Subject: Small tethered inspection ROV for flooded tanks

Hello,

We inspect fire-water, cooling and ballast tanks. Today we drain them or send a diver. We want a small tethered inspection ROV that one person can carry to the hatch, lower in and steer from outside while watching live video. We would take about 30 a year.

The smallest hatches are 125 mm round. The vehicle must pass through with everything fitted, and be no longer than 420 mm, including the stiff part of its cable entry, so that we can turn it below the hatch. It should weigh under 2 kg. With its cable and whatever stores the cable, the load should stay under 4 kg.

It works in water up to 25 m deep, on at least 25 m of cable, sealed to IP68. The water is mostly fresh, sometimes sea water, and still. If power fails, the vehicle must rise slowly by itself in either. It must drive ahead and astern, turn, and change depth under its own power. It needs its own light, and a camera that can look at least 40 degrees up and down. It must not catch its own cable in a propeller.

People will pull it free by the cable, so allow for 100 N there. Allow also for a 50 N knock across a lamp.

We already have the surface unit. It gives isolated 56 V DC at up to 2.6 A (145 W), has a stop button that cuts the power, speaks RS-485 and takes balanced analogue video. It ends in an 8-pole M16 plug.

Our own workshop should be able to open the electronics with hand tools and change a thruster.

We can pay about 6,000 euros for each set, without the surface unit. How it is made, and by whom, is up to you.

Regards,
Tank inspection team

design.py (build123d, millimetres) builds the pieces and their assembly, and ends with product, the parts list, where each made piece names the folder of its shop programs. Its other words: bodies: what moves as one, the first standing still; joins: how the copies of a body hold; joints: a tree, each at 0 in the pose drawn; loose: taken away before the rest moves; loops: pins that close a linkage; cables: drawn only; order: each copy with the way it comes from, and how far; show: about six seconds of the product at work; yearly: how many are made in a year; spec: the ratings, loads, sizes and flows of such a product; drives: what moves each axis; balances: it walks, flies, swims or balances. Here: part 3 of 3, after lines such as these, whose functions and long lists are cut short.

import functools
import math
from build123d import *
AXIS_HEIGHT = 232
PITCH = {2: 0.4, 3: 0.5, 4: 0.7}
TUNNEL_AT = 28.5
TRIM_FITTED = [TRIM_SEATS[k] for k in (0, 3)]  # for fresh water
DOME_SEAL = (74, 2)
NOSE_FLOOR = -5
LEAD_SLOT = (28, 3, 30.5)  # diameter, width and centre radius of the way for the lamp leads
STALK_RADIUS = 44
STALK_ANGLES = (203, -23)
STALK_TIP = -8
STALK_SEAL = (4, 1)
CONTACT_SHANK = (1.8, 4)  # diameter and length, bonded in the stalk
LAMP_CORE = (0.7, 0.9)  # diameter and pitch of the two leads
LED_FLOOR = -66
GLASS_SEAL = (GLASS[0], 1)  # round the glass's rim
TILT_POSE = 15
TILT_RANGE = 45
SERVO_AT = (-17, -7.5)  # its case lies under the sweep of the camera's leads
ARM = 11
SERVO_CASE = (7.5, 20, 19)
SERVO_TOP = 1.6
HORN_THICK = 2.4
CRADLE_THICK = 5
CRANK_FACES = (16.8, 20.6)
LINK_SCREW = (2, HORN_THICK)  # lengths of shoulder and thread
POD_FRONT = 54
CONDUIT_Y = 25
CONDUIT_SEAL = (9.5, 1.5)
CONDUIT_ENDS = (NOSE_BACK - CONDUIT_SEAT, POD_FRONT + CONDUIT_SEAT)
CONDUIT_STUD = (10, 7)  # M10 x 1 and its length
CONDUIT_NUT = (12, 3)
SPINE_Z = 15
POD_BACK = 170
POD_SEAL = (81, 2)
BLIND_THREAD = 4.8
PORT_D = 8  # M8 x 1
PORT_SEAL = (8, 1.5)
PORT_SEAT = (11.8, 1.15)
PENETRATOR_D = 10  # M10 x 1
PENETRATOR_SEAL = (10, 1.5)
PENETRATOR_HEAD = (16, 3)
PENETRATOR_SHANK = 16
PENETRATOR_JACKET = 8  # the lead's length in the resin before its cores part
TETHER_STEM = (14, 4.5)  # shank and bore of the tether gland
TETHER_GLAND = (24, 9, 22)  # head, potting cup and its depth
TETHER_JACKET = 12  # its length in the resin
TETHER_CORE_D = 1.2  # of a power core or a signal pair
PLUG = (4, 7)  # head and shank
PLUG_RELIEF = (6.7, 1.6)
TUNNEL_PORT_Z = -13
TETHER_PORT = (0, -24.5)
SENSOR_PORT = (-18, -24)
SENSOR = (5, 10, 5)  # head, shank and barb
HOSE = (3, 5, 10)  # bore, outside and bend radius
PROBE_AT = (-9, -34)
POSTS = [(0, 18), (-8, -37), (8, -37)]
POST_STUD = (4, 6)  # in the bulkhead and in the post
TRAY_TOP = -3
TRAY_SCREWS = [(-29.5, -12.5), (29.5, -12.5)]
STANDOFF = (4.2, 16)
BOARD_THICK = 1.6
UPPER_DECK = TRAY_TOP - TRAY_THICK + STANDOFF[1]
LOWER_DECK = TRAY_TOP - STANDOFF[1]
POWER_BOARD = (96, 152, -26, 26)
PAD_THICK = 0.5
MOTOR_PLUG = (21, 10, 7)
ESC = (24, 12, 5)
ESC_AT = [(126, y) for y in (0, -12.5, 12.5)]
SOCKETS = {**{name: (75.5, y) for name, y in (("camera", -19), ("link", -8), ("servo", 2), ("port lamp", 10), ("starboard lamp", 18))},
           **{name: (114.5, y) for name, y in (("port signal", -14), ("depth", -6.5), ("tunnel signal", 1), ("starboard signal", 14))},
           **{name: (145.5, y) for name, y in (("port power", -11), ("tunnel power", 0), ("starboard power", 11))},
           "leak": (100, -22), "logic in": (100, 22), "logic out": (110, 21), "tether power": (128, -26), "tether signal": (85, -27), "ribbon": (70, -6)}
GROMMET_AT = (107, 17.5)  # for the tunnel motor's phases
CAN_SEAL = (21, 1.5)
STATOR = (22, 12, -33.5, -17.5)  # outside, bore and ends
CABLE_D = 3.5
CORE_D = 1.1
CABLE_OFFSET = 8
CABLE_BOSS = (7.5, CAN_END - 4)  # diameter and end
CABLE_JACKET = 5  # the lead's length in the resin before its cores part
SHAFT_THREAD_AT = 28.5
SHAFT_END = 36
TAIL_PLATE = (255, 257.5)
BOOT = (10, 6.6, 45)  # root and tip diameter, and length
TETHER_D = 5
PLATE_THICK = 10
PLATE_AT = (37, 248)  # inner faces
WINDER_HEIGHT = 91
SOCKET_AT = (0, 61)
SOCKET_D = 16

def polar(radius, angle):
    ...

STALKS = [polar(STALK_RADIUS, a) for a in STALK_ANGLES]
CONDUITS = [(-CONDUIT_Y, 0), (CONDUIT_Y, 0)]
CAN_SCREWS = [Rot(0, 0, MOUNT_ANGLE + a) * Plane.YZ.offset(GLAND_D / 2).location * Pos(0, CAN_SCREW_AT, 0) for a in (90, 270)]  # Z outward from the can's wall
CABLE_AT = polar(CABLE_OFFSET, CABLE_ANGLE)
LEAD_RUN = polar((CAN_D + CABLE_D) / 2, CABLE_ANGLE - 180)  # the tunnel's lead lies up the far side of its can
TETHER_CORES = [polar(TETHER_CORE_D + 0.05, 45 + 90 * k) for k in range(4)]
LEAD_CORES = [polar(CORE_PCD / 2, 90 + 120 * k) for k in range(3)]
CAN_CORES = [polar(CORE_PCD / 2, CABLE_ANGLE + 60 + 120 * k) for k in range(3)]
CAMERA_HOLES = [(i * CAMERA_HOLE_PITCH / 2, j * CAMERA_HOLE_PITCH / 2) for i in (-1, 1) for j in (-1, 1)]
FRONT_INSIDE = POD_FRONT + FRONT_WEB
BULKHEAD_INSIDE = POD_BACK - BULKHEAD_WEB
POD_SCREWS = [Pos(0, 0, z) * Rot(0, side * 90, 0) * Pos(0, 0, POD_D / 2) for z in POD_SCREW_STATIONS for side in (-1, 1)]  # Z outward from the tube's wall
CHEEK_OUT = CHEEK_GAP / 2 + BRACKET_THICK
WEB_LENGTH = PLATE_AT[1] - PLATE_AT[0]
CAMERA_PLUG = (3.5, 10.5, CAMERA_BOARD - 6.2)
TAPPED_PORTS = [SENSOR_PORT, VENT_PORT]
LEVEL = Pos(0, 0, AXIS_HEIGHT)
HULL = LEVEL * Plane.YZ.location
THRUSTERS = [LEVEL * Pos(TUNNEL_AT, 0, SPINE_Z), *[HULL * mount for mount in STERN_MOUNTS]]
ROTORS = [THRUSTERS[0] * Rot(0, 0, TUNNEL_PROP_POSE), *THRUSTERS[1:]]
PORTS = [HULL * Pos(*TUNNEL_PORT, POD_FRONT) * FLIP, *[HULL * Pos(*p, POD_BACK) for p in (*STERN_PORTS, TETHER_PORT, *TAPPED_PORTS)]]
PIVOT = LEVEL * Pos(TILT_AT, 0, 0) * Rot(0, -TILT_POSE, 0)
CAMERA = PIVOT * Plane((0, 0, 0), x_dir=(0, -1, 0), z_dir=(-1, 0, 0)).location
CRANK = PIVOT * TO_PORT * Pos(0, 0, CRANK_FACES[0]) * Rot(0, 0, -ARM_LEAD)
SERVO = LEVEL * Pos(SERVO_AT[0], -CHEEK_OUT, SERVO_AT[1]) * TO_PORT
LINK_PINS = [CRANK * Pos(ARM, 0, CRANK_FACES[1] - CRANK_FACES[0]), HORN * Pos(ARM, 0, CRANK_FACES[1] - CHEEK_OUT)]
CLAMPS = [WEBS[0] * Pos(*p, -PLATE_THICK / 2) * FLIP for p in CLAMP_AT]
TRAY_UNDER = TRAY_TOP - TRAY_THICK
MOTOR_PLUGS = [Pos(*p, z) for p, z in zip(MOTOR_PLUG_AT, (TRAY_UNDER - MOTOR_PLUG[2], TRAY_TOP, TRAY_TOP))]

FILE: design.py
# ---------------------------------------------------------------- product

def made(folder, material, finish, **more):
    return {"folder": folder, "material": material, "finish": finish, **more}


def bought(name, material=None, finish=None, grams=None, **more):
    return {k: v for k, v in {"bought": name, "material": material, "finish": finish, "grams": grams, **more}.items() if v is not None}

def thread(male, d, start, end, at=(0, 0), pitch=None):
    return {"male": male, "d": d, "pitch": pitch or PITCH[d], "from": [*at, start], "to": [*at, end]}


def o_ring(seal):
    return bought(f"ORING {seal[0]}x{seal[1]}", "rubber NBR")


def screw(name):
    return bought(name, "stainless steel 316", "stainless steel")


ALUMINIUM, STAINLESS, ACETAL = "aluminium 6061-T6", "stainless steel 316", "acetal (POM)"
ANODISED, FOAM = "#22252b anodised", "#38383a plastic"
ORANGE, BLACK, WHITE, BRIGHT, YELLOW = "#d2561e paint", "#1c1e24 plastic", "#efece8 plastic", "aluminium", "#c8961e plastic"
MOTOR = "frameless brushless motor 22 x 16, 12 V 25 W, 6000 rpm at no load"
SERVO_NAME = "micro servo 20 x 7.5, steel gears 300:1, 5 V, 0.2 N m"
PANEL_NUT = bought("panel nut M10 x 1, 12 across flats", "brass", "nickel", 1.2, threads=[thread(False, CONDUIT_STUD[0], 0, CONDUIT_NUT[1], pitch=1)])
CAMERA_NAME = "board camera 26 x 26 with M12 lens, 5 V 0.6 W"

pieces = {
    "Front plate": made("front_plate", "HDPE", WHITE),
    "Rear plate": made("rear_plate", "HDPE", WHITE),
    "Winder web": made("winder_web", "HDPE", WHITE),
    "Winder screw": screw("ISO10642 M4x20"),
    # One pair of 22 AWG and two of 30 AWG. A metre holds 7.7 g of copper, 2.1 of insulation, 0.9 of aramid and 9.2 of jacket at 0.58 g/cm3, and displaces 19.6 cm3.
    "Tether coil": bought("tether cable 5 mm x 30 m, one pair 22 AWG, two pairs 30 AWG, aramid fibre, water-blocked, foamed polyurethane jacket", "TPU", YELLOW, 600),
    # It goes round vehicle and coil for carrying, and is drawn as for launching, wound on the coil alone
    "Vehicle strap": bought("nylon webbing strap 25 x 1, 660 long, with hook-and-loop ends", "PA6", BLACK, 8, flexible=True),
    "Tether clamp": bought("cable clamp bar for 4 to 6 mm", "PA6", WHITE, 1.2),
    "Clamp screw": screw("TAPPING 2.9x16"),
    "Topside socket": bought("panel socket M16, 8 poles, IP68, 60 V 5 A", "PA6", BLACK, 12, threads=[thread(True, SOCKET_D, 0, -PLATE_THICK - 7, pitch=1)]),
    "Socket nut": bought("lock nut M16 x 1", "PA6", BLACK, 1, threads=[thread(False, SOCKET_D, 0, 4, pitch=1)]),
    "Upper shell": made("upper_shell", "PA12", ORANGE),
    "Lower shell": made("lower_shell", "PA12", ORANGE),
    "Keel": made("keel", STAINLESS, "stainless steel"),
    "Trim weight": made("trim_weight", STAINLESS, "stainless steel"),
    "Trim screw": screw("ISO10642 M3x6"),
    "Band": bought("worm-drive band clamp DIN 3017, 90 to 110 x 9", STAINLESS, "stainless steel", 24, flexible=True),
    # The floats are rigid closed-cell PVC foam of 100 kg/m3, which keeps its volume at 30 m
    "Upper float": made("upper_float", "foam", FOAM),
    "Motor float": made("motor_float", "foam", FOAM),
    "Gland float": made("gland_float", "foam", FOAM),
    "Bow float": made("bow_float", "foam", FOAM),
    "Dome": bought("optical dome port 75 x 3 with flange, annealed, for 5 bar", "acrylic", "clear", 38),
    "Dome ring": made("dome_ring", ACETAL, BLACK),
    "Nose housing": made("nose_housing", ACETAL, BLACK),
    "Dome seal": o_ring(DOME_SEAL),
    "Ring screw": screw("ISO4762 M3x12"),
    "Lamp stalk": made("lamp_stalk", STAINLESS, "stainless steel"),
    "Thrust plate": made("thrust_plate", STAINLESS, "stainless steel"),
    "Stalk seal": o_ring(STALK_SEAL),
    "Lamp plug": bought("concentric two-pole spring contact 3 mm in a moulded body, 1.5 mm travel, 1 A", "PBT-GF30", BLACK, 0.1),
    "Lamp socket": bought("concentric two-pole contact target in a moulded press-in body 4.2 mm, with leads, 1 A", "PBT-GF30", BLACK, 0.2),
    "Lamp head": made("lamp_head", STAINLESS, "stainless steel"),
    "LED": bought("white LED lamp 3 V 1 W on a 10 mm aluminium board", "aluminium", "#f4f0d0 plastic", 0.4),
    "Window seal": o_ring(GLASS_SEAL),
    "Lamp window": bought("glass window 12 x 2", "glass", "clear", 0.6),
    "Lamp bezel": made("lamp_bezel", STAINLESS, "stainless steel"),
    "Camera bracket": made("camera_bracket", "stainless steel 304", "stainless steel"),
    "Bracket screw": screw("ISO4762 M2x6"),
    "Tilt bearing outer": bought("flanged ball bearing MF93 3 x 9 x 2.5", "stainless steel 420", "steel", 0.5),
    "Tilt bearing inner": bought("flanged ball bearing MF93 3 x 9 x 2.5", "stainless steel 420", "steel", 0.2),
    "Camera cradle": made("camera_cradle", ALUMINIUM, ANODISED),
    "Camera": bought(CAMERA_NAME, "FR4", "#14161c plastic", 9, threads=[thread(False, 2, -CRADLE_THICK / 2, -CRADLE_THICK / 2 - 4, p) for p in CAMERA_HOLES]),
    "Camera plug": bought(CAMERA_NAME, "PA6", "#f0ecd8 plastic", 0.4),  # the plug of the lead that is sold with the camera
    "Camera screw": screw("ISO4762 M2x8"),
    "Drive pivot": bought("ISO2338 3x12"),
    "Idle pivot": bought("ISO2338 3x8"),
    "Tilt crank": made("tilt_crank", ALUMINIUM, ANODISED),
    "Crank screw": screw("ISO4026 M2x2.5"),
    "Tilt link": made("tilt_link", ACETAL, BLACK),
    "Link screw": bought("socket shoulder screw 3 x 2, M2", "stainless steel 303", "blackened steel", 0.3, threads=[thread(True, 2, 0, -LINK_SCREW[1])]),
    "Servo": bought(SERVO_NAME, "ABS", BLACK, 7),
    "Servo horn": bought(SERVO_NAME, "aluminium", ANODISED, 1, threads=[thread(False, 2, CRANK_FACES[1] - CHEEK_OUT, CRANK_FACES[1] - CHEEK_OUT - HORN_THICK, (ARM, 0))]),
    "Servo screw": screw("ISO4762 M2x5"),
    "Servo nut": screw("ISO4032 M2"),
    "Conduit": made("conduit", ALUMINIUM, ANODISED, threads=[
        thread(True, CONDUIT_STUD[0], end + way * 2, end + way * CONDUIT_STUD[1], pitch=1) for end, way in zip(CONDUIT_ENDS, (-1, 1))]),
    "Conduit nut": PANEL_NUT,
    "Conduit seal": o_ring(CONDUIT_SEAL),
    "Spine": made("spine", ALUMINIUM, BRIGHT),
    "Spine dowel": screw("ISO2338 3x8"),
    "Front cap": made("front_cap", ACETAL, BLACK),
    "Pod tube": made("pod_tube", "PVC", "#55585c plastic"),
    "Bulkhead": made("bulkhead", ALUMINIUM, ANODISED, threads=[
        *[thread(False, 3, POD_BACK, POD_BACK - BLIND_THREAD, p) for p in POSTS],
        *[thread(False, 3, BULKHEAD_INSIDE, BULKHEAD_INSIDE + BLIND_THREAD, p) for p in TRAY_SCREWS],
        *[thread(False, PORT_D, POD_BACK - PORT_SEAT[1], BULKHEAD_INSIDE, p, 1) for p in TAPPED_PORTS]]),
    "Pod seal": o_ring(POD_SEAL),
    "Pod screw": screw("ISO7380 M3x8"),
    "Penetrator": made("penetrator", ALUMINIUM, BRIGHT, threads=[thread(True, PENETRATOR_D, -3, -PENETRATOR_SHANK, pitch=1)]),
    "Penetrator nut": PANEL_NUT,
    "Penetrator seal": o_ring(PENETRATOR_SEAL),
    "Tether gland": made("tether_gland", ALUMINIUM, BRIGHT, threads=[thread(True, PORT_D, -3, -TETHER_STEM[0], pitch=1)]),
    "Gland nut": screw("ISO4035 M8x1"),
    **{f"{name} potting": bought("polyurethane potting compound", "TPU", "black rubber") for name in ("Lead", "Tether", "Motor", "Stalk")},
    "Port seal": o_ring(PORT_SEAL),
    "Depth sensor": bought("depth sensor 0 to 3 MPa, I2C, 3.3 V, M8 x 1, with hose barb", STAINLESS, "stainless steel", 9, threads=[thread(True, PORT_D, -1, -SENSOR[1], pitch=1)]),
    "Static hose": bought("silicone hose 3 x 5", "silicone", WHITE, 0.6, tube=HOSE[1]),
    "Vent plug": made("vent_plug", ALUMINIUM, BRIGHT, threads=[thread(True, PORT_D, -PLUG_RELIEF[1], -PLUG[1], pitch=1)]),
    "Leak probe": bought("self-adhesive leak probe, 3.3 V", "FR4", "#2a5db0 plastic", 0.3),
    "Tray": made("tray", "aluminium 5052-H32", BRIGHT),
    "Grommet": bought("cable grommet 4.5 x 6.5 x 1.5", "rubber EPDM", "black rubber", 0.2),
    "Tray screw": screw("ISO4762 M3x5"),
    "Standoff": bought(f"STANDOFF M3x{STANDOFF[1]}", "aluminium 7075-T6", BRIGHT),  # self-clinching; no iron lies near the compass
    "Control board": made("control_board", "FR4", "green"),
    "Power board": made("power_board", "FR4", "green"),
    "Link board": made("link_board", "FR4", "green"),
    "Board screw": screw("ISO4762 M3x6"),
    "Converter brick": bought("DC-DC converter, sixteenth brick with baseplate, 36 to 75 V in, 12 V 12 A 144 W", "aluminium", "#2b2b2b plastic", 28),
    "Brick pad": bought("self-adhesive soft thermal gap pad 33 x 23 x 2.5", "silicone", "#8fa6c4 plastic", 5),
    "Controller pad": bought("self-adhesive thermal pad 24 x 12 x 0.5", "silicone", "#8fa6c4 plastic", 0.4),
    "Motor controller": bought("reversible sensorless brushless motor controller 12 V, with current sensing, limit set to 3 A", "FR4", "#20408a plastic", 5),
    "Motor plug": bought("keyed three-pole connector pair with thumb latch, 3 mm pitch, 5 A", "PA6", BLACK, 2),  # two halves, of which the controller's is stuck down
    "Desiccant": bought("self-adhesive silica gel sachet 2 g", "card", WHITE, 2),
    "Post stud": screw(f"ISO4026 M3x{sum(POST_STUD)}"),
    "Stern post": made("stern_post", ALUMINIUM, BRIGHT),
    "Twin duct": made("twin_duct", "PA12", ORANGE),
    "Tether boot": bought("flanged bend relief boot for 5 mm cable, 10 x 45, polyurethane 90 Shore A", "TPU", "black rubber", 2.2),
    "Tail guard": made("tail_guard", "PA12", BLACK),
    "Duct screw": screw("ISO4762 M3x16"),
    "Motor can": made("motor_can", ALUMINIUM, BRIGHT),
    "Gland nose": made("gland_nose", ALUMINIUM, BRIGHT),
    "Lead tie": bought("cable tie 2.5 x 1", "PA6", BLACK, 0.3, flexible=True),
    "Can screw": screw("ISO10642 M2x4"),
    "Can seal": o_ring(CAN_SEAL),
    "Stator": bought(MOTOR, "electrical steel M270-35A", "copper", 24),
    "Rotor": bought(MOTOR, "steel", "steel", 9),
    "Shaft bearing outer": bought("BEARING 684", "stainless steel 420", "stainless steel"),
    "Shaft bearing inner": bought("BEARING 684", "stainless steel 420", "stainless steel"),
    "Shaft seal": bought("rotary shaft lip seal 4 x 9 x 3, NBR, pressure type 5 bar", "rubber NBR", "black rubber", 0.3),
    "Thruster screw": screw("ISO4762 M2x8"),
    "Propeller shaft": made("propeller_shaft", STAINLESS, "stainless steel", threads=[thread(True, 3, SHAFT_THREAD_AT, SHAFT_END)]),
    "Drive dog": made("drive_dog", STAINLESS, "stainless steel"),
    "Dog screw": screw("ISO4026 M2x2.5"),
    "Tunnel propeller": made("tunnel_propeller", "PA12", BLACK),
    "Port propeller": made("port_propeller", "PA12", BLACK),
    "Starboard propeller": made("starboard_propeller", "PA12", BLACK),
    "Propeller washer": screw("ISO7089 M3"),
    "Propeller nut": screw("ISO10511 M3"),
}

AFT, FORE, UP, DOWN, PORT, STARBOARD = [1, 0, 0], [-1, 0, 0], [0, 0, 1], [0, 0, -1], [0, -1, 0], [0, 1, 0]
THRUSTER_NAMES = ("tunnel", "port", "starboard")


def copies(name, *numbers):
    return [f"{name}-{n}" for n in numbers or (1,)]


def point(place, x=0, y=0, z=0):
    return list((place * Pos(x, y, z)).position)


def way(place, x=0, y=0, z=1):
    return list(Vector(point(place, x, y, z)) - place.position)


def put(names, direction=None, travel=20):
    return {"put": [names] if isinstance(names, str) else names, **({"from": direction, "travel": travel} if direction else {})}


def pour(*names):
    return {"put": list(names), "in_place": "poured"}


def group(name, *steps):
    return {"group": name, "steps": list(steps)}


def bearing(name, n):
    return [f"{name} outer-{n}", f"{name} inner-{n}"]


def turning_parts(n):
    return [f"{THRUSTER_NAMES[n - 1].title()} propeller-1", *copies("Shaft bearing inner", 2 * n - 1, 2 * n),
            *[f"{name}-{n}" for name in ("Propeller shaft", "Rotor", "Drive dog", "Dog screw", "Propeller washer", "Propeller nut")]]


def thruster_steps(n):
    place = THRUSTERS[n - 1]
    out, back = way(place), way(place, z=-1)
    return [group(f"rotor {n}", put(f"Propeller shaft-{n}"), put(f"Rotor-{n}", back, 30), put(bearing("Shaft bearing", 2 * n - 1), back, 8)),
            group(f"can {n}", put(f"Motor can-{n}"), put(f"Stator-{n}", out, 35), pour(f"Motor potting-{n}")),
            group(f"lead {n}", put(f"Penetrator-{n}"), pour(f"Lead potting-{n}")),
            group(f"thruster {n}", put(f"Gland nose-{n}"), put(bearing("Shaft bearing", 2 * n), back, 25), *[put(name, out, 8) for name in copies("Shaft seal", 2 * n - 1, 2 * n)],
                  put(f"Can seal-{n}", back, 12), put(f"@rotor {n}", back, 55), put(f"@can {n}", back, 40),
                  *[put(f"Can screw-{2 * n - 1 + k}", way(place * seat), 8) for k, seat in enumerate(CAN_SCREWS)],
                  put(f"Drive dog-{n}", out, 30), put(f"Dog screw-{n}", way(ROTORS[n - 1], y=1, z=0), 8))]


def propeller_steps(n):
    out = way(THRUSTERS[n - 1])
    return [put(f"@thruster {n}", way(THRUSTERS[n - 1], z=-1), 50), put(copies("Thruster screw", 2 * n - 1, 2 * n), out, 40),
            put(turning_parts(n)[0], out, 30), put(f"Propeller washer-{n}", out, 12), put(f"Propeller nut-{n}", out, 12)]


def lamp_steps(n):
    return group(f"lamp {n}", put(f"Lamp head-{n}"), put(f"Lamp stalk-{n}", AFT, 10), *[put(f"{name}-{n}", FORE, 12) for name in ("LED", "Lamp window", "Window seal", "Lamp bezel")],
                 pour(f"Stalk potting-{n}"))


def cable(d, finish, radius, corners, last="hull"):
    """A cable along straight runs between corners (on the hull's axes), with bends of that radius."""
    corners = [Vector(point(LEVEL, *c)) for c in corners]
    runs = [(b - a).normalized() for a, b in zip(corners, corners[1:])]
    through = [(corners[0], runs[0])]
    for corner, before, after in zip(corners[1:], runs, runs[1:]):
        tangent = radius * math.tan(math.radians(before.get_angle(after)) / 2)
        through += [(p, run) for p, run in ((corner - before * tangent, before), (corner + after * tangent, after)) if (p - through[-1][0]).dot(run) > 0.3]
    if (corners[-1] - through[-1][0]).length > 0.3:
        through.append((corners[-1], runs[-1]))
    bodies = ["hull"] * 2 + [last] * len(through)
    return {"d": d, "finish": finish, "through": [[body, list(p), list(run)] for body, (p, run) in zip(bodies, through)]}


def cores(d, finishes, radius, corners, pitch):
    """Single cores side by side along one way, each a pitch further than the last."""
    middle = (len(finishes) - 1) / 2
    return [cable(d, f"{finish} plastic", radius, [Vector(*c) + Vector(*pitch) * (k - middle) for c in corners]) for k, finish in enumerate(finishes)]


def on_hull(place, x=0, y=0, z=0):
    return tuple(Vector(point(place, x, y, z)) - LEVEL.position)


PLUG_TOP = UPPER_DECK + BOARD_THICK + 3
LOOM = PLUG_TOP + 7  # height of the leads over the control board
LOOP = (110, LOOM + 7)  # end and height of the slack that lets the front be drawn 70 off the pod to reach the plugs
ESC_MIDDLE = TRAY_TOP + PAD_THICK + ESC[2] / 2
ESC_TOP = ESC_MIDDLE + ESC[2] / 2
STEM_END = POD_BACK - TETHER_STEM[0]
BOOT_END = TAIL_PLATE[1] + BOOT[2]
JACKET_END = POD_BACK + TETHER_GLAND[0] - TETHER_JACKET
NOSE_LOOM = NOSE_FLOOR - 8.5  # station at which the leads turn into the conduits
PHASES = ("black",) * 3


def to_socket(name, height=LOOM, across=0):
    x, y = SOCKETS[name]
    return [(x, y + across, height), (x, y + across, PLUG_TOP)]


def through_conduit(side, dy, dz, socket, across=0):
    y, rise, end = CONDUITS[side][0] + dy, FRONT_INSIDE + 6.3, SOCKETS[socket][1] + across
    return [(NOSE_LOOM, y, dz), (rise, y, dz), (rise, 0.75 * y, LOOP[1]), (LOOP[0], end, LOOP[1]), (LOOP[0], end, LOOM), *to_socket(socket, across=across)]


def lamp_leads(side, socket):
    """From the LED to the plug in the stalk, and from the socket in the nose to the control board."""
    out, slot, angle, pair = 2 * side - 1, NOSE_FLOOR - LEAD_SLOT[1] / 2, STALK_ANGLES[side], ("white", "black")
    return [*cores(LAMP_CORE[0], pair, 2.4, [(LED_FLOOR - 0.5, *STALKS[side]), (STALK_TIP - CONTACT_SHANK[1], *STALKS[side])], (0, 0, LAMP_CORE[1])),
            *cores(LAMP_CORE[0], pair, 2.4, [(slot, *polar(STALK_RADIUS - 1.5, angle)), (slot, *polar(31.5, angle)), (NOSE_LOOM, *polar(31.5, angle)),
                                    *through_conduit(side, out * 1.2, -1.3, socket)], (0.55, -out * 0.55, -0.55))]


def camera_lead(across, finish, dy, dz, pin):
    """It hangs free from the plug to a point above the servo, and ends on that pin of its socket."""
    x, v, z = CAMERA_PLUG
    lead = cable(0.9, finish, 3, [(-21, -x - across, 10), (NOSE_LOOM + across, -x - across, 10), (NOSE_LOOM + across, -CONDUIT_Y + dy, 10), *through_conduit(0, dy, dz, "camera", pin - 2)])
    lead["through"].insert(0, ["camera", point(CAMERA, x + across, v, z), way(CAMERA, z=-1)])
    return lead


def power_leads(n):
    (x, y), socket, top = ESC_AT[n], SOCKETS[THRUSTER_NAMES[n] + " power"], ESC_TOP + 0.8
    return cores(1.6, ("red", "black"), 5, [(*socket, LOWER_DECK + 9), (*socket, top), (x + ESC[0] / 2 - 2, y, top)], (0, 3.96, 0))


def plug_end(n, end, beyond=0):
    """The middle of a motor plug's front (-1) or aft (1) end."""
    return point(MOTOR_PLUGS[n], end * (MOTOR_PLUG[0] / 2 + beyond), 0, MOTOR_PLUG[2] / 2)


def jacket_ends(n):
    """Where a motor lead's jacket ends: in the can's resin and in the penetrator's."""
    return on_hull(THRUSTERS[n], *CABLE_AT, CABLE_BOSS[1] + CABLE_JACKET), on_hull(PORTS[n], z=PENETRATOR_HEAD[1] - PENETRATOR_JACKET)


def potted_cores(n, beyond, corners, pitch):
    """The three phases from the stator to the jacket, and from its other end through the penetrator's floor, so far beyond it, and on side by side."""
    in_can = [[on_hull(THRUSTERS[n] * Pos(*CABLE_AT), *p, z) for z in (STATOR[2], CABLE_BOSS[1] + CABLE_JACKET)] for p in CAN_CORES]
    in_pod = [[on_hull(PORTS[n], *p, z) for z in (PENETRATOR_HEAD[1] - PENETRATOR_JACKET, -PENETRATOR_SHANK - beyond)] for p in LEAD_CORES]
    in_pod.sort(key=lambda run: Vector(run[0]).dot(Vector(pitch)))
    onward = [[*run, *[Vector(c) + Vector(pitch) * (k - 1) for c in corners]] for k, run in enumerate(in_pod)]
    return [cable(CORE_D, "black plastic", 3.5, run) for run in in_can + onward]


def stern_leads(n):
    (x, y), (_, plug_y, plug_z) = ESC_AT[n], plug_end(n, 1)
    front = x - ESC[0] / 2
    return [cable(CABLE_D, "black rubber", 11, jacket_ends(n)), *potted_cores(n, 4, [plug_end(n, 1, 4), plug_end(n, 1)], (0, 0, 1.15)),
            *cores(CORE_D, PHASES, 3.5, [plug_end(n, -1), (front - 5, plug_y, plug_z), (front - 5, y, ESC_MIDDLE), (front, y, ESC_MIDDLE)], (0, 0, 1.15))]


def tunnel_leads():
    (esc_x, esc_y), (_, plug_y, plug_z), radius = ESC_AT[0], plug_end(0, 1), (CABLE_OFFSET + math.hypot(*LEAD_RUN)) / 2 - 0.3
    (start, end), run, low = jacket_ends(0), (TUNNEL_AT + LEAD_RUN[0], LEAD_RUN[1]), SPINE_Z + CABLE_BOSS[1] - radius - 2
    stem, rise, slack, front = POD_FRONT + PENETRATOR_SHANK, plug_end(0, -1, 4)[0], (POWER_BOARD[0] - 2, -28), esc_x - ESC[0] / 2
    return [cable(CABLE_D, "black rubber", radius, [start, (*start[:2], low), (*run, low), (*run, TUNNEL_PORT_Z), end]),
            *potted_cores(0, slack[0] - stem, [(slack[0], plug_y, slack[1]), (rise, plug_y + 3, slack[1]), (rise, plug_y + 3, plug_z), (plug_end(0, -1)[0], plug_y + 3, plug_z)],
                          (0, 1.15, 0)),
            *cores(CORE_D, PHASES, 3.5, [plug_end(0, 1), (*GROMMET_AT, plug_z), (*GROMMET_AT, ESC_TOP), (front - 6, esc_y, ESC_TOP - 1), (front, esc_y, ESC_TOP - 1)],
                   (0.8, 0.8, 0))]


def tether_core(k, socket, finish, across, depth):
    """A power core or a signal pair, from the end of the jacket to its contact, so deep in its socket."""
    (x, y), (core_y, core_z), low = SOCKETS[socket], [a + b for a, b in zip(TETHER_PORT, TETHER_CORES[k])], LOWER_DECK - 8
    return cable(TETHER_CORE_D, finish, 3.7, [(JACKET_END, core_y, core_z), (STEM_END - 5, core_y, core_z), (x + across, -10, low), (x + across, y - 4.5, low),
                                              (x + across, y - 4.5, LOWER_DECK + 2.5), (x + across, y + depth, LOWER_DECK + 2.5)])


def round_the_tray(d, finish, start, socket, aft):
    """A sensor's lead, from the bulkhead up the port side to the control board."""
    return cable(d, finish, 3.1 * d, [start, (152, *start[1:]), (140 + aft, -29, -26), (137 + aft, -38, -6), (122 + aft, -33, LOOM - 3), *to_socket(socket, LOOM + 2)])


TETHER_RUN = (50, -47)  # over the plates on the starboard side, so that it lifts off with the vehicle
COIL_Z = WINDER_HEIGHT - AXIS_HEIGHT
SOCKET_Z = SOCKET_AT[1] - AXIS_HEIGHT

# Rails. The surface unit (left out: isolated supply, fuse, latching stop button that cuts the tether) plugs into the topside socket.
#   56 V 2.6 A   the tether's power pair, 3.2 ohm there and back, to the power board: 3 A plug, 3.15 A fuse, surge diode, brick, which sees 48 V at the peak of 124 W
#   12 V 12 A    brick to three motor controllers, each behind its own 4 A fuse and 10 A plug, and limited to its motor's peak of 3 A (rated 2.1 A);
#                with the 5 V converter they take 9.7 A at most. Each motor's lead has a motor plug of 5 A
#   5 V 2 A      regulator on the power board to the control board: servo 0.6 A, camera 0.12 A, two LEDs 0.3 A each through the contacts at the stalks' tips
#   3.3 V 0.1 A  regulator on the control board: microcontroller, compass, gyro and accelerometer, depth sensor, leak probe and, by the ribbon, the link board
# Signals: one pair RS-485 and one pair video end on the link board, each at a TVS array; controllers and servo take pulses from the control board.
# There the leak probe's plug is of its own series, the depth sensor's alone has five ways, and camera and servo share one pin-out: signal, 5 V, ground.
# The crimp contacts of motor leads and tether latch into their plugs once the penetrator is through its hole, and come out again to change a thruster or the tether.
cables = [
    cable(TETHER_D, YELLOW, 17, [(JACKET_END, *TETHER_PORT), (BOOT_END + 20, *TETHER_PORT), (BOOT_END + 20, *TETHER_RUN), (3, *TETHER_RUN),
                                 (2, -34, -62), (19, -79, -82), (40, -79, -77), (104, -32, -86), (122, 12, -82), (124, 43, -112),
                                 (138, 43, COIL_Z - 16), (152, 14, COIL_Z - 42), on_hull(CLAMPS[0], -19, 0, TETHER_D / 2), on_hull(CLAMPS[1], 11, 0, TETHER_D / 2),
                                 (PLATE_AT[1] - 20, 0, SOCKET_Z), (PLATE_AT[1] - 12, 0, SOCKET_Z)], last="winder"),
    tether_core(1, "tether power", "#d06020 plastic", -1.25, 6), tether_core(0, "tether power", "#603010 plastic", 1.25, 6),
    tether_core(2, "tether signal", "#3060c0 plastic", -1.25, 2), tether_core(3, "tether signal", "#30a060 plastic", 1.25, 2),
    *tunnel_leads(), *stern_leads(1), *stern_leads(2), *[lead for n in range(3) for lead in power_leads(n)],
    *[cable(1, "white plastic", 3.2, [(x, y, ESC_TOP), (x, y, LOOM), *to_socket(name + " signal")]) for name, (x, y) in zip(THRUSTER_NAMES, ESC_AT)],
    cable(1.4, "red plastic", 4.3, [(*SOCKETS["logic out"], LOWER_DECK + 3), (*SOCKETS["logic out"], TRAY_UNDER - 3), (105, 37, TRAY_UNDER - 3), (100, 33, LOOM + 2), *to_socket("logic in", LOOM + 2)]),
    cable(0.9, "grey plastic", 3, [(*SOCKETS["ribbon"], LOWER_DECK + 1.5), (FRONT_INSIDE + 2.5, SOCKETS["ribbon"][1], LOWER_DECK + 1.5), (FRONT_INSIDE + 2.5, SOCKETS["link"][1], LOOM), *to_socket("link")]),
    round_the_tray(1.4, "green plastic", (POD_BACK - SENSOR[1], *SENSOR_PORT), "depth", 3),
    round_the_tray(1, "blue plastic", (BULKHEAD_INSIDE - 2, *PROBE_AT), "leak", 0),
    *lamp_leads(0, "port lamp"), *lamp_leads(1, "starboard lamp"),
    camera_lead(-1.2, "red plastic", -1.2, 1.2, 2), camera_lead(0, "yellow plastic", 0, 1.2, 1), camera_lead(1.2, "black plastic", 1.2, 1.2, 3),
    *cores(0.7, ("#c06020", "red", "#503020"), 2.4, [on_hull(SERVO, 0, 0, SERVO_TOP - SERVO_CASE[2]), (SERVO_AT[0], 8, SERVO_AT[1]), (SERVO_AT[0], 8, 11), (NOSE_LOOM, CONDUIT_Y - 0.8, 11),
                                                     *through_conduit(1, -0.8, 1, "servo")], (0.55, 0.55, 0.55)),
]

UPPER_FLOATS = [*copies("Bow float", 1, 2), "Upper float-1"]
TRIMS = range(1, len(TRIM_FITTED) + 1)

# All resin is poured and tested on the bench, cups upright. A gauge sets each stern lead 0.5 longer than its gap, so that it never pulls;
# guard and boot are threaded on the tether before its gland is potted
# Leads are threaded as their pieces go in. The front is wired and closed on the bench, and plugged in the tube's open mouth while it stands 70 off its seat
order = [
    *[step for n in (1, 2, 3) for step in thruster_steps(n)], lamp_steps(1), lamp_steps(2),
    group("tether end", put("Tether gland-1"), pour("Tether potting-1")),
    group("ring", put("Dome ring-1"), put("@lamp 1", FORE, 25), put("@lamp 2", FORE, 25), put(copies("Thrust plate", 1, 2), AFT, 20), put(copies("Lamp plug", 1, 2), AFT, 15)),
    # Each dowel is pressed into its bearing first, with the inner ring on a hollow anvil. It is then pressed into the bare cradle, which hangs on a post
    # through its lens opening, while the outer ring slides into its bonded seat: no press force passes through the balls or the camera
    group("drive pivot", put(bearing("Tilt bearing", 1)), put("Drive pivot-1", PORT, 12)),
    group("idle pivot", put(bearing("Tilt bearing", 2)), put("Idle pivot-1", STARBOARD, 12)),
    group("camera mount", put("Camera bracket-1"), put("Camera cradle-1", FORE, 30), put("@drive pivot", PORT, 12), put("@idle pivot", STARBOARD, 12),
          {"put": ["Camera-1", "Camera plug-1"], "path": [way(CAMERA, z=-14), way(CAMERA, y=40, z=0)]}, put(copies("Camera screw", 1, 2, 3, 4), way(CAMERA), 12),
          put(["Servo-1", "Servo horn-1"], PORT, 25), put(copies("Servo screw", 1, 2), PORT, 12),
          {"put": ["Servo nut-1"], "path": [[0, 4, 0], [0, 0, -15]]}, {"put": ["Servo nut-2"], "path": [[0, 4, 0], [0, 0, 35]]},
          put("Tilt crank-1", PORT, 10), put("Crank screw-1", way(CRANK, x=-1, z=0), 6), put("Tilt link-1", PORT, 6), put(copies("Link screw", 1, 2), PORT, 10)),
    group("converter", put("Power board-1"), put("Converter brick-1", UP), put("Brick pad-1", UP)),
    group("tray", put("Tray-1"), put(copies("Standoff", 1, 2, 3, 4), DOWN), put(copies("Standoff", *range(5, 11)), UP), put("Grommet-1", UP, 6),
          put(copies("Controller pad", 1, 2, 3), UP), put(copies("Motor controller", 1, 2, 3), UP), put("Motor plug-1", DOWN), put(copies("Motor plug", 2, 3), UP), put("Desiccant-1", UP),
          put("@converter", DOWN), put("Link board-1", DOWN), put(copies("Board screw", *range(5, 11)), DOWN), put("Control board-1", UP), put(copies("Board screw", 1, 2, 3, 4), UP)),
    *[group(f"conduit {n}", put(f"Conduit-{n}"), put(f"Conduit seal-{2 * n - 1}", FORE, 15), put(f"Conduit seal-{2 * n}", AFT, 15)) for n in (1, 2)],
    group("spine", put("Spine-1"), put(copies("Spine dowel", 1, 2), FORE, 10), put(copies("Spine dowel", 3, 4), AFT, 10), *propeller_steps(1),
          {"put": ["Lead tie-1"], "in_place": "tied"}),
    group("front", put("Front cap-1"), put("Pod seal-1", AFT), put("Pod seal-2", AFT), put("Penetrator seal-1", FORE),
          put("@conduit 1", FORE), put("@conduit 2", FORE), put(copies("Conduit nut", 1, 2), AFT), put(["@spine", "@lead 1"], FORE, 80), put("Penetrator nut-1", AFT), put("Nose housing-1", FORE),
          put(copies("Conduit nut", 3, 4), FORE), put(copies("Lamp socket", 1, 2), FORE), put("@camera mount", FORE, 30), put(copies("Bracket screw", 1, 2, 3), FORE, 55),
          put(["Dome seal-1", *copies("Stalk seal", 1, 2)], FORE, 50), put("Dome-1", FORE, 40), put("@ring", FORE, 70), put(copies("Ring screw", 1, 2, 3, 4), FORE, 30)),
    group("stern", put("Twin duct-1"), *propeller_steps(2), *propeller_steps(3)),
    group("upper shell", put("Upper shell-1"), *[put(name, DOWN, 60) for name in UPPER_FLOATS]),
    group("vehicle", put("Bulkhead-1"), put("Pod seal-3", FORE), put("Pod seal-4", FORE), put([*copies("Penetrator seal", 2, 3), *copies("Port seal", 1, 2, 3)], AFT),
          put("@tether end", AFT), put("Gland nut-1", FORE), put("Depth sensor-1", AFT), put("Leak probe-1", FORE),
          put(copies("Post stud", 1, 2, 3), AFT), put(copies("Stern post", 1, 2, 3), AFT), put("Static hose-1", AFT, 10), put("Motor float-1", AFT, 80), put("Gland float-1", AFT, 50),
          put(["@stern", "@lead 2", "@lead 3"], AFT, 100), put("Tether boot-1", AFT), put("Tail guard-1", AFT, 50), put(copies("Duct screw", 1, 2, 3), AFT),
          put(copies("Penetrator nut", 2, 3), FORE), put("@tray", FORE, 30), put(copies("Tray screw", 1, 2), FORE, 110),
          put("Pod tube-1", FORE, 120), put("@front", FORE, 70), *[put(f"Pod screw-{n}", way(HULL * place), 12) for n, place in enumerate(POD_SCREWS, 1)],
          put("Vent plug-1", AFT, 10), put("Lower shell-1", DOWN, 60), put("@upper shell", UP, 60), put("Keel-1", DOWN), {"put": copies("Band", 1, 2), "in_place": "wound"},
          put(copies("Trim weight", *TRIMS), DOWN), put(copies("Trim screw", *TRIMS), DOWN)),
    put("Winder web-1"), put("Winder web-2", AFT, WEB_LENGTH + 5), put("Front plate-1", FORE), put(copies("Winder screw", *range(1, 9)), FORE, 25),
    put("Rear plate-1", AFT), put(copies("Winder screw", *range(9, 17)), AFT, 25), put("Topside socket-1", AFT, 30), {"put": ["Socket nut-1"], "path": [[-22, 0, 0], [0, 0, -30]]},
    put(copies("Tether clamp", 1, 2), way(CLAMPS[0])), put(copies("Clamp screw", 1, 2, 3, 4), way(CLAMPS[0])),
    {"put": ["Tether coil-1"], "in_place": "wound"}, {"put": ["Vehicle strap-1"], "in_place": "tied"}, put("@vehicle", UP, 60),
]

bodies = {
    "winder": ["Front plate-1", "Rear plate-1", *copies("Winder web", 1, 2), *copies("Winder screw", *range(1, 17)), "Tether coil-1", "Vehicle strap-1", "Topside socket-1", "Socket nut-1",
               *copies("Tether clamp", 1, 2), *copies("Clamp screw", 1, 2, 3, 4)],
    "camera": ["Camera cradle-1", "Camera-1", "Camera plug-1", *copies("Camera screw", 1, 2, 3, 4), "Drive pivot-1", "Idle pivot-1", *copies("Tilt bearing inner", 1, 2),
               "Tilt crank-1", "Crank screw-1", "Link screw-1"],
    "horn": ["Servo horn-1", "Link screw-2"],
    "link": ["Tilt link-1"],
    **{f"{name} propeller": turning_parts(n) for n, name in enumerate(THRUSTER_NAMES, 1)},
}
placed = [name for step in order for inner in step.get("steps", [step]) for name in inner["put"] if name[0] != "@"]
bodies["hull"] = [name for name in placed if not any(name in members for members in bodies.values())]
TILT_LIMITS = [TILT_POSE - TILT_RANGE, TILT_POSE + TILT_RANGE]

product = {
    "name": "Tethered micro inspection ROV",
    "yearly": 30,
    "pieces": pieces,
    "bodies": bodies,

    "joins": [
        *[[band, shell, "clamp"] for band in copies("Band", 1, 2) for shell in ("Upper shell-1", "Lower shell-1")],
        *[[name, "Upper shell-1", "glue"] for name in UPPER_FLOATS],
        *[[f"{name}-{n}", f"Lamp head-{n}", how] for n in (1, 2) for name, how in (("LED", "glue"), ("Lamp stalk", "weld"), ("Lamp bezel", "press"))],  # TIG, all round: it holds and seals
        *[[f"Thrust plate-{n}", f"Lamp stalk-{n}", "press"] for n in (1, 2)],  # knurled, as the bezels are
        *[[name, "Camera bracket-1", "glue"] for name in copies("Tilt bearing outer", 1, 2)],
        *[[pin, other, "press"] for n, pin in enumerate(("Drive pivot-1", "Idle pivot-1"), 1) for other in ("Camera cradle-1", f"Tilt bearing inner-{n}")],
        *[[name, "Spine-1", "press"] for name in copies("Spine dowel", 1, 2, 3, 4)],
        *[[name, "Tray-1", "press"] for name in copies("Standoff", *range(1, 11))],
        ["Tether potting-1", "Tether gland-1", "glue"], *[[f"{name}-{n}", f"Lamp stalk-{n}", "glue"] for name in ("Stalk potting", "Lamp plug") for n in (1, 2)],
        *[[name, "Nose housing-1", "press"] for name in copies("Lamp socket", 1, 2)],
        ["Static hose-1", "Depth sensor-1", "press"], ["Lead tie-1", "Motor can-1", "tie"], ["Vehicle strap-1", "Tether coil-1", "tie"],
        *[[f"{name} potting-{n}", f"{cup}-{n}", "glue"] for name, cup in (("Lead", "Penetrator"), ("Motor", "Motor can")) for n in (1, 2, 3)],
        ["Converter brick-1", "Power board-1", "solder"], ["Brick pad-1", "Converter brick-1", "glue"], ["Leak probe-1", "Bulkhead-1", "glue"],
        ["Desiccant-1", "Tray-1", "glue"], *[[name, "Tray-1", "glue"] for name in copies("Motor plug", 1, 2, 3)],
        *[[f"Controller pad-{n}", other, "glue"] for n in (1, 2, 3) for other in ("Tray-1", f"Motor controller-{n}")],
        *[join for n in (1, 2, 3) for join in (
            [f"Stator-{n}", f"Motor can-{n}", "glue"], [f"Rotor-{n}", f"Propeller shaft-{n}", "glue"], *[[name, f"Gland nose-{n}", "press"] for name in copies("Shaft seal", 2 * n - 1, 2 * n)],
            [f"Shaft bearing outer-{2 * n}", f"Gland nose-{n}", "glue"], *[[name, f"Propeller shaft-{n}", "glue"] for name in copies("Shaft bearing inner", 2 * n - 1, 2 * n)])],
        # Medium thread locker, which a key undoes
        ["Link screw-1", "Tilt crank-1", "glue"], ["Link screw-2", "Servo horn-1", "glue"], ["Crank screw-1", "Tilt crank-1", "glue"],
        *[[f"Servo screw-{n}", f"Servo nut-{n}", "glue"] for n in (1, 2)], *[[f"Dog screw-{n}", f"Drive dog-{n}", "glue"] for n in (1, 2, 3)],
        *[[f"{name} screw-{k}", f"Gland nose-{n}", "glue"] for name in ("Can", "Thruster") for n in (1, 2, 3) for k in (2 * n - 1, 2 * n)],
        *[[name, "Bulkhead-1", "glue"] for name in copies("Post stud", 1, 2, 3)],
        *[[f"Conduit nut-{n}", f"Conduit-{2 - n % 2}", "glue"] for n in (1, 2, 3, 4)],
        *[[f"Duct screw-{n}", f"Stern post-{n}", "glue"] for n in (1, 2, 3)],
    ],
    "joints": [
        {"name": "launch", "type": "slide", "on": "winder", "moves": "hull", "at": point(LEVEL), "axis": UP, "range": [0, 40], "loose": True},  # off its cradle it swims freely
        {"name": "camera tilt", "type": "hinge", "on": "hull", "moves": "camera", "at": point(PIVOT), "axis": STARBOARD, "range": TILT_LIMITS},
        {"name": "link", "type": "hinge", "on": "camera", "moves": "link", "at": point(LINK_PINS[0]), "axis": STARBOARD, "range": [-TILT_LIMITS[1], -TILT_LIMITS[0]]},
        {"name": "servo horn", "type": "hinge", "on": "hull", "moves": "horn", "at": point(SERVO), "axis": STARBOARD, "range": TILT_LIMITS},
        *[{"name": f"{name} propeller", "type": "hinge", "on": "hull", "moves": f"{name} propeller", "at": point(place), "axis": way(place)} for name, place in zip(THRUSTER_NAMES, THRUSTERS)],
    ],
    "loops": [{"between": ["link", "horn"], "at": point(LINK_PINS[1]), "axis": STARBOARD}],
    "drives": [
        {"joint": "camera tilt", "by": ["Servo-1", "Servo horn-1"], "rated": 0.15, "peak": 0.2, "speed": 60, "brake": False},
        # The speed is that at no load; in water the propellers run at 2700 to 4700 rpm
        # At rated torque each stern thruster gives some 2.5 N ahead and 1.6 N astern, where its jet leaves the ramps 40 degrees off the axis.
        # The tunnel's spine leaves it some 1.5 N. It pitches the nose, and the stern pair drives the vehicle up or down that slope.
        *[{"joint": f"{name} propeller", "by": [f"Stator-{n}", f"Rotor-{n}"], "rated": 0.02, "peak": 0.03, "speed": 36000, "brake": False} for n, name in enumerate(THRUSTER_NAMES, 1)],
    ],
    # The vehicle weighs 1706 g and displaces 1720 cm3. With trim weights on seats 1 and 4 it is 1 % light in fresh water, and level within 3 degrees;
    # five, on seats 1 to 5, do the same in the sea. Its centre of gravity is 8 mm under that of buoyancy, which rights it with 0.13 N m.
    "balances": True,
    "cables": cables,
    "order": order,
    "show": [
        {"light": True, "seconds": 0.4},
        {"move": {"launch": 35, "tunnel propeller": 1080}, "seconds": 1.5},
        {"move": {"camera tilt": TILT_LIMITS[1], "tunnel propeller": 1440, "port propeller": -1080, "starboard propeller": 1080}, "seconds": 1.5},
        {"move": {"camera tilt": TILT_LIMITS[0], "tunnel propeller": 1800, "port propeller": 0, "starboard propeller": 2160}, "seconds": 1.5},
        {"move": {"launch": 0, "camera tilt": 0, "tunnel propeller": 1080}, "seconds": 1.3},
    ],
    "spec": {"grams": 3380, "volts": 56, "watts": 145, "ip": 68,
             "loads": [{"on": "Tether gland-1", "newtons": 100, "way": AFT}, {"on": "Lamp head-1", "newtons": 50, "way": UP}]},
}
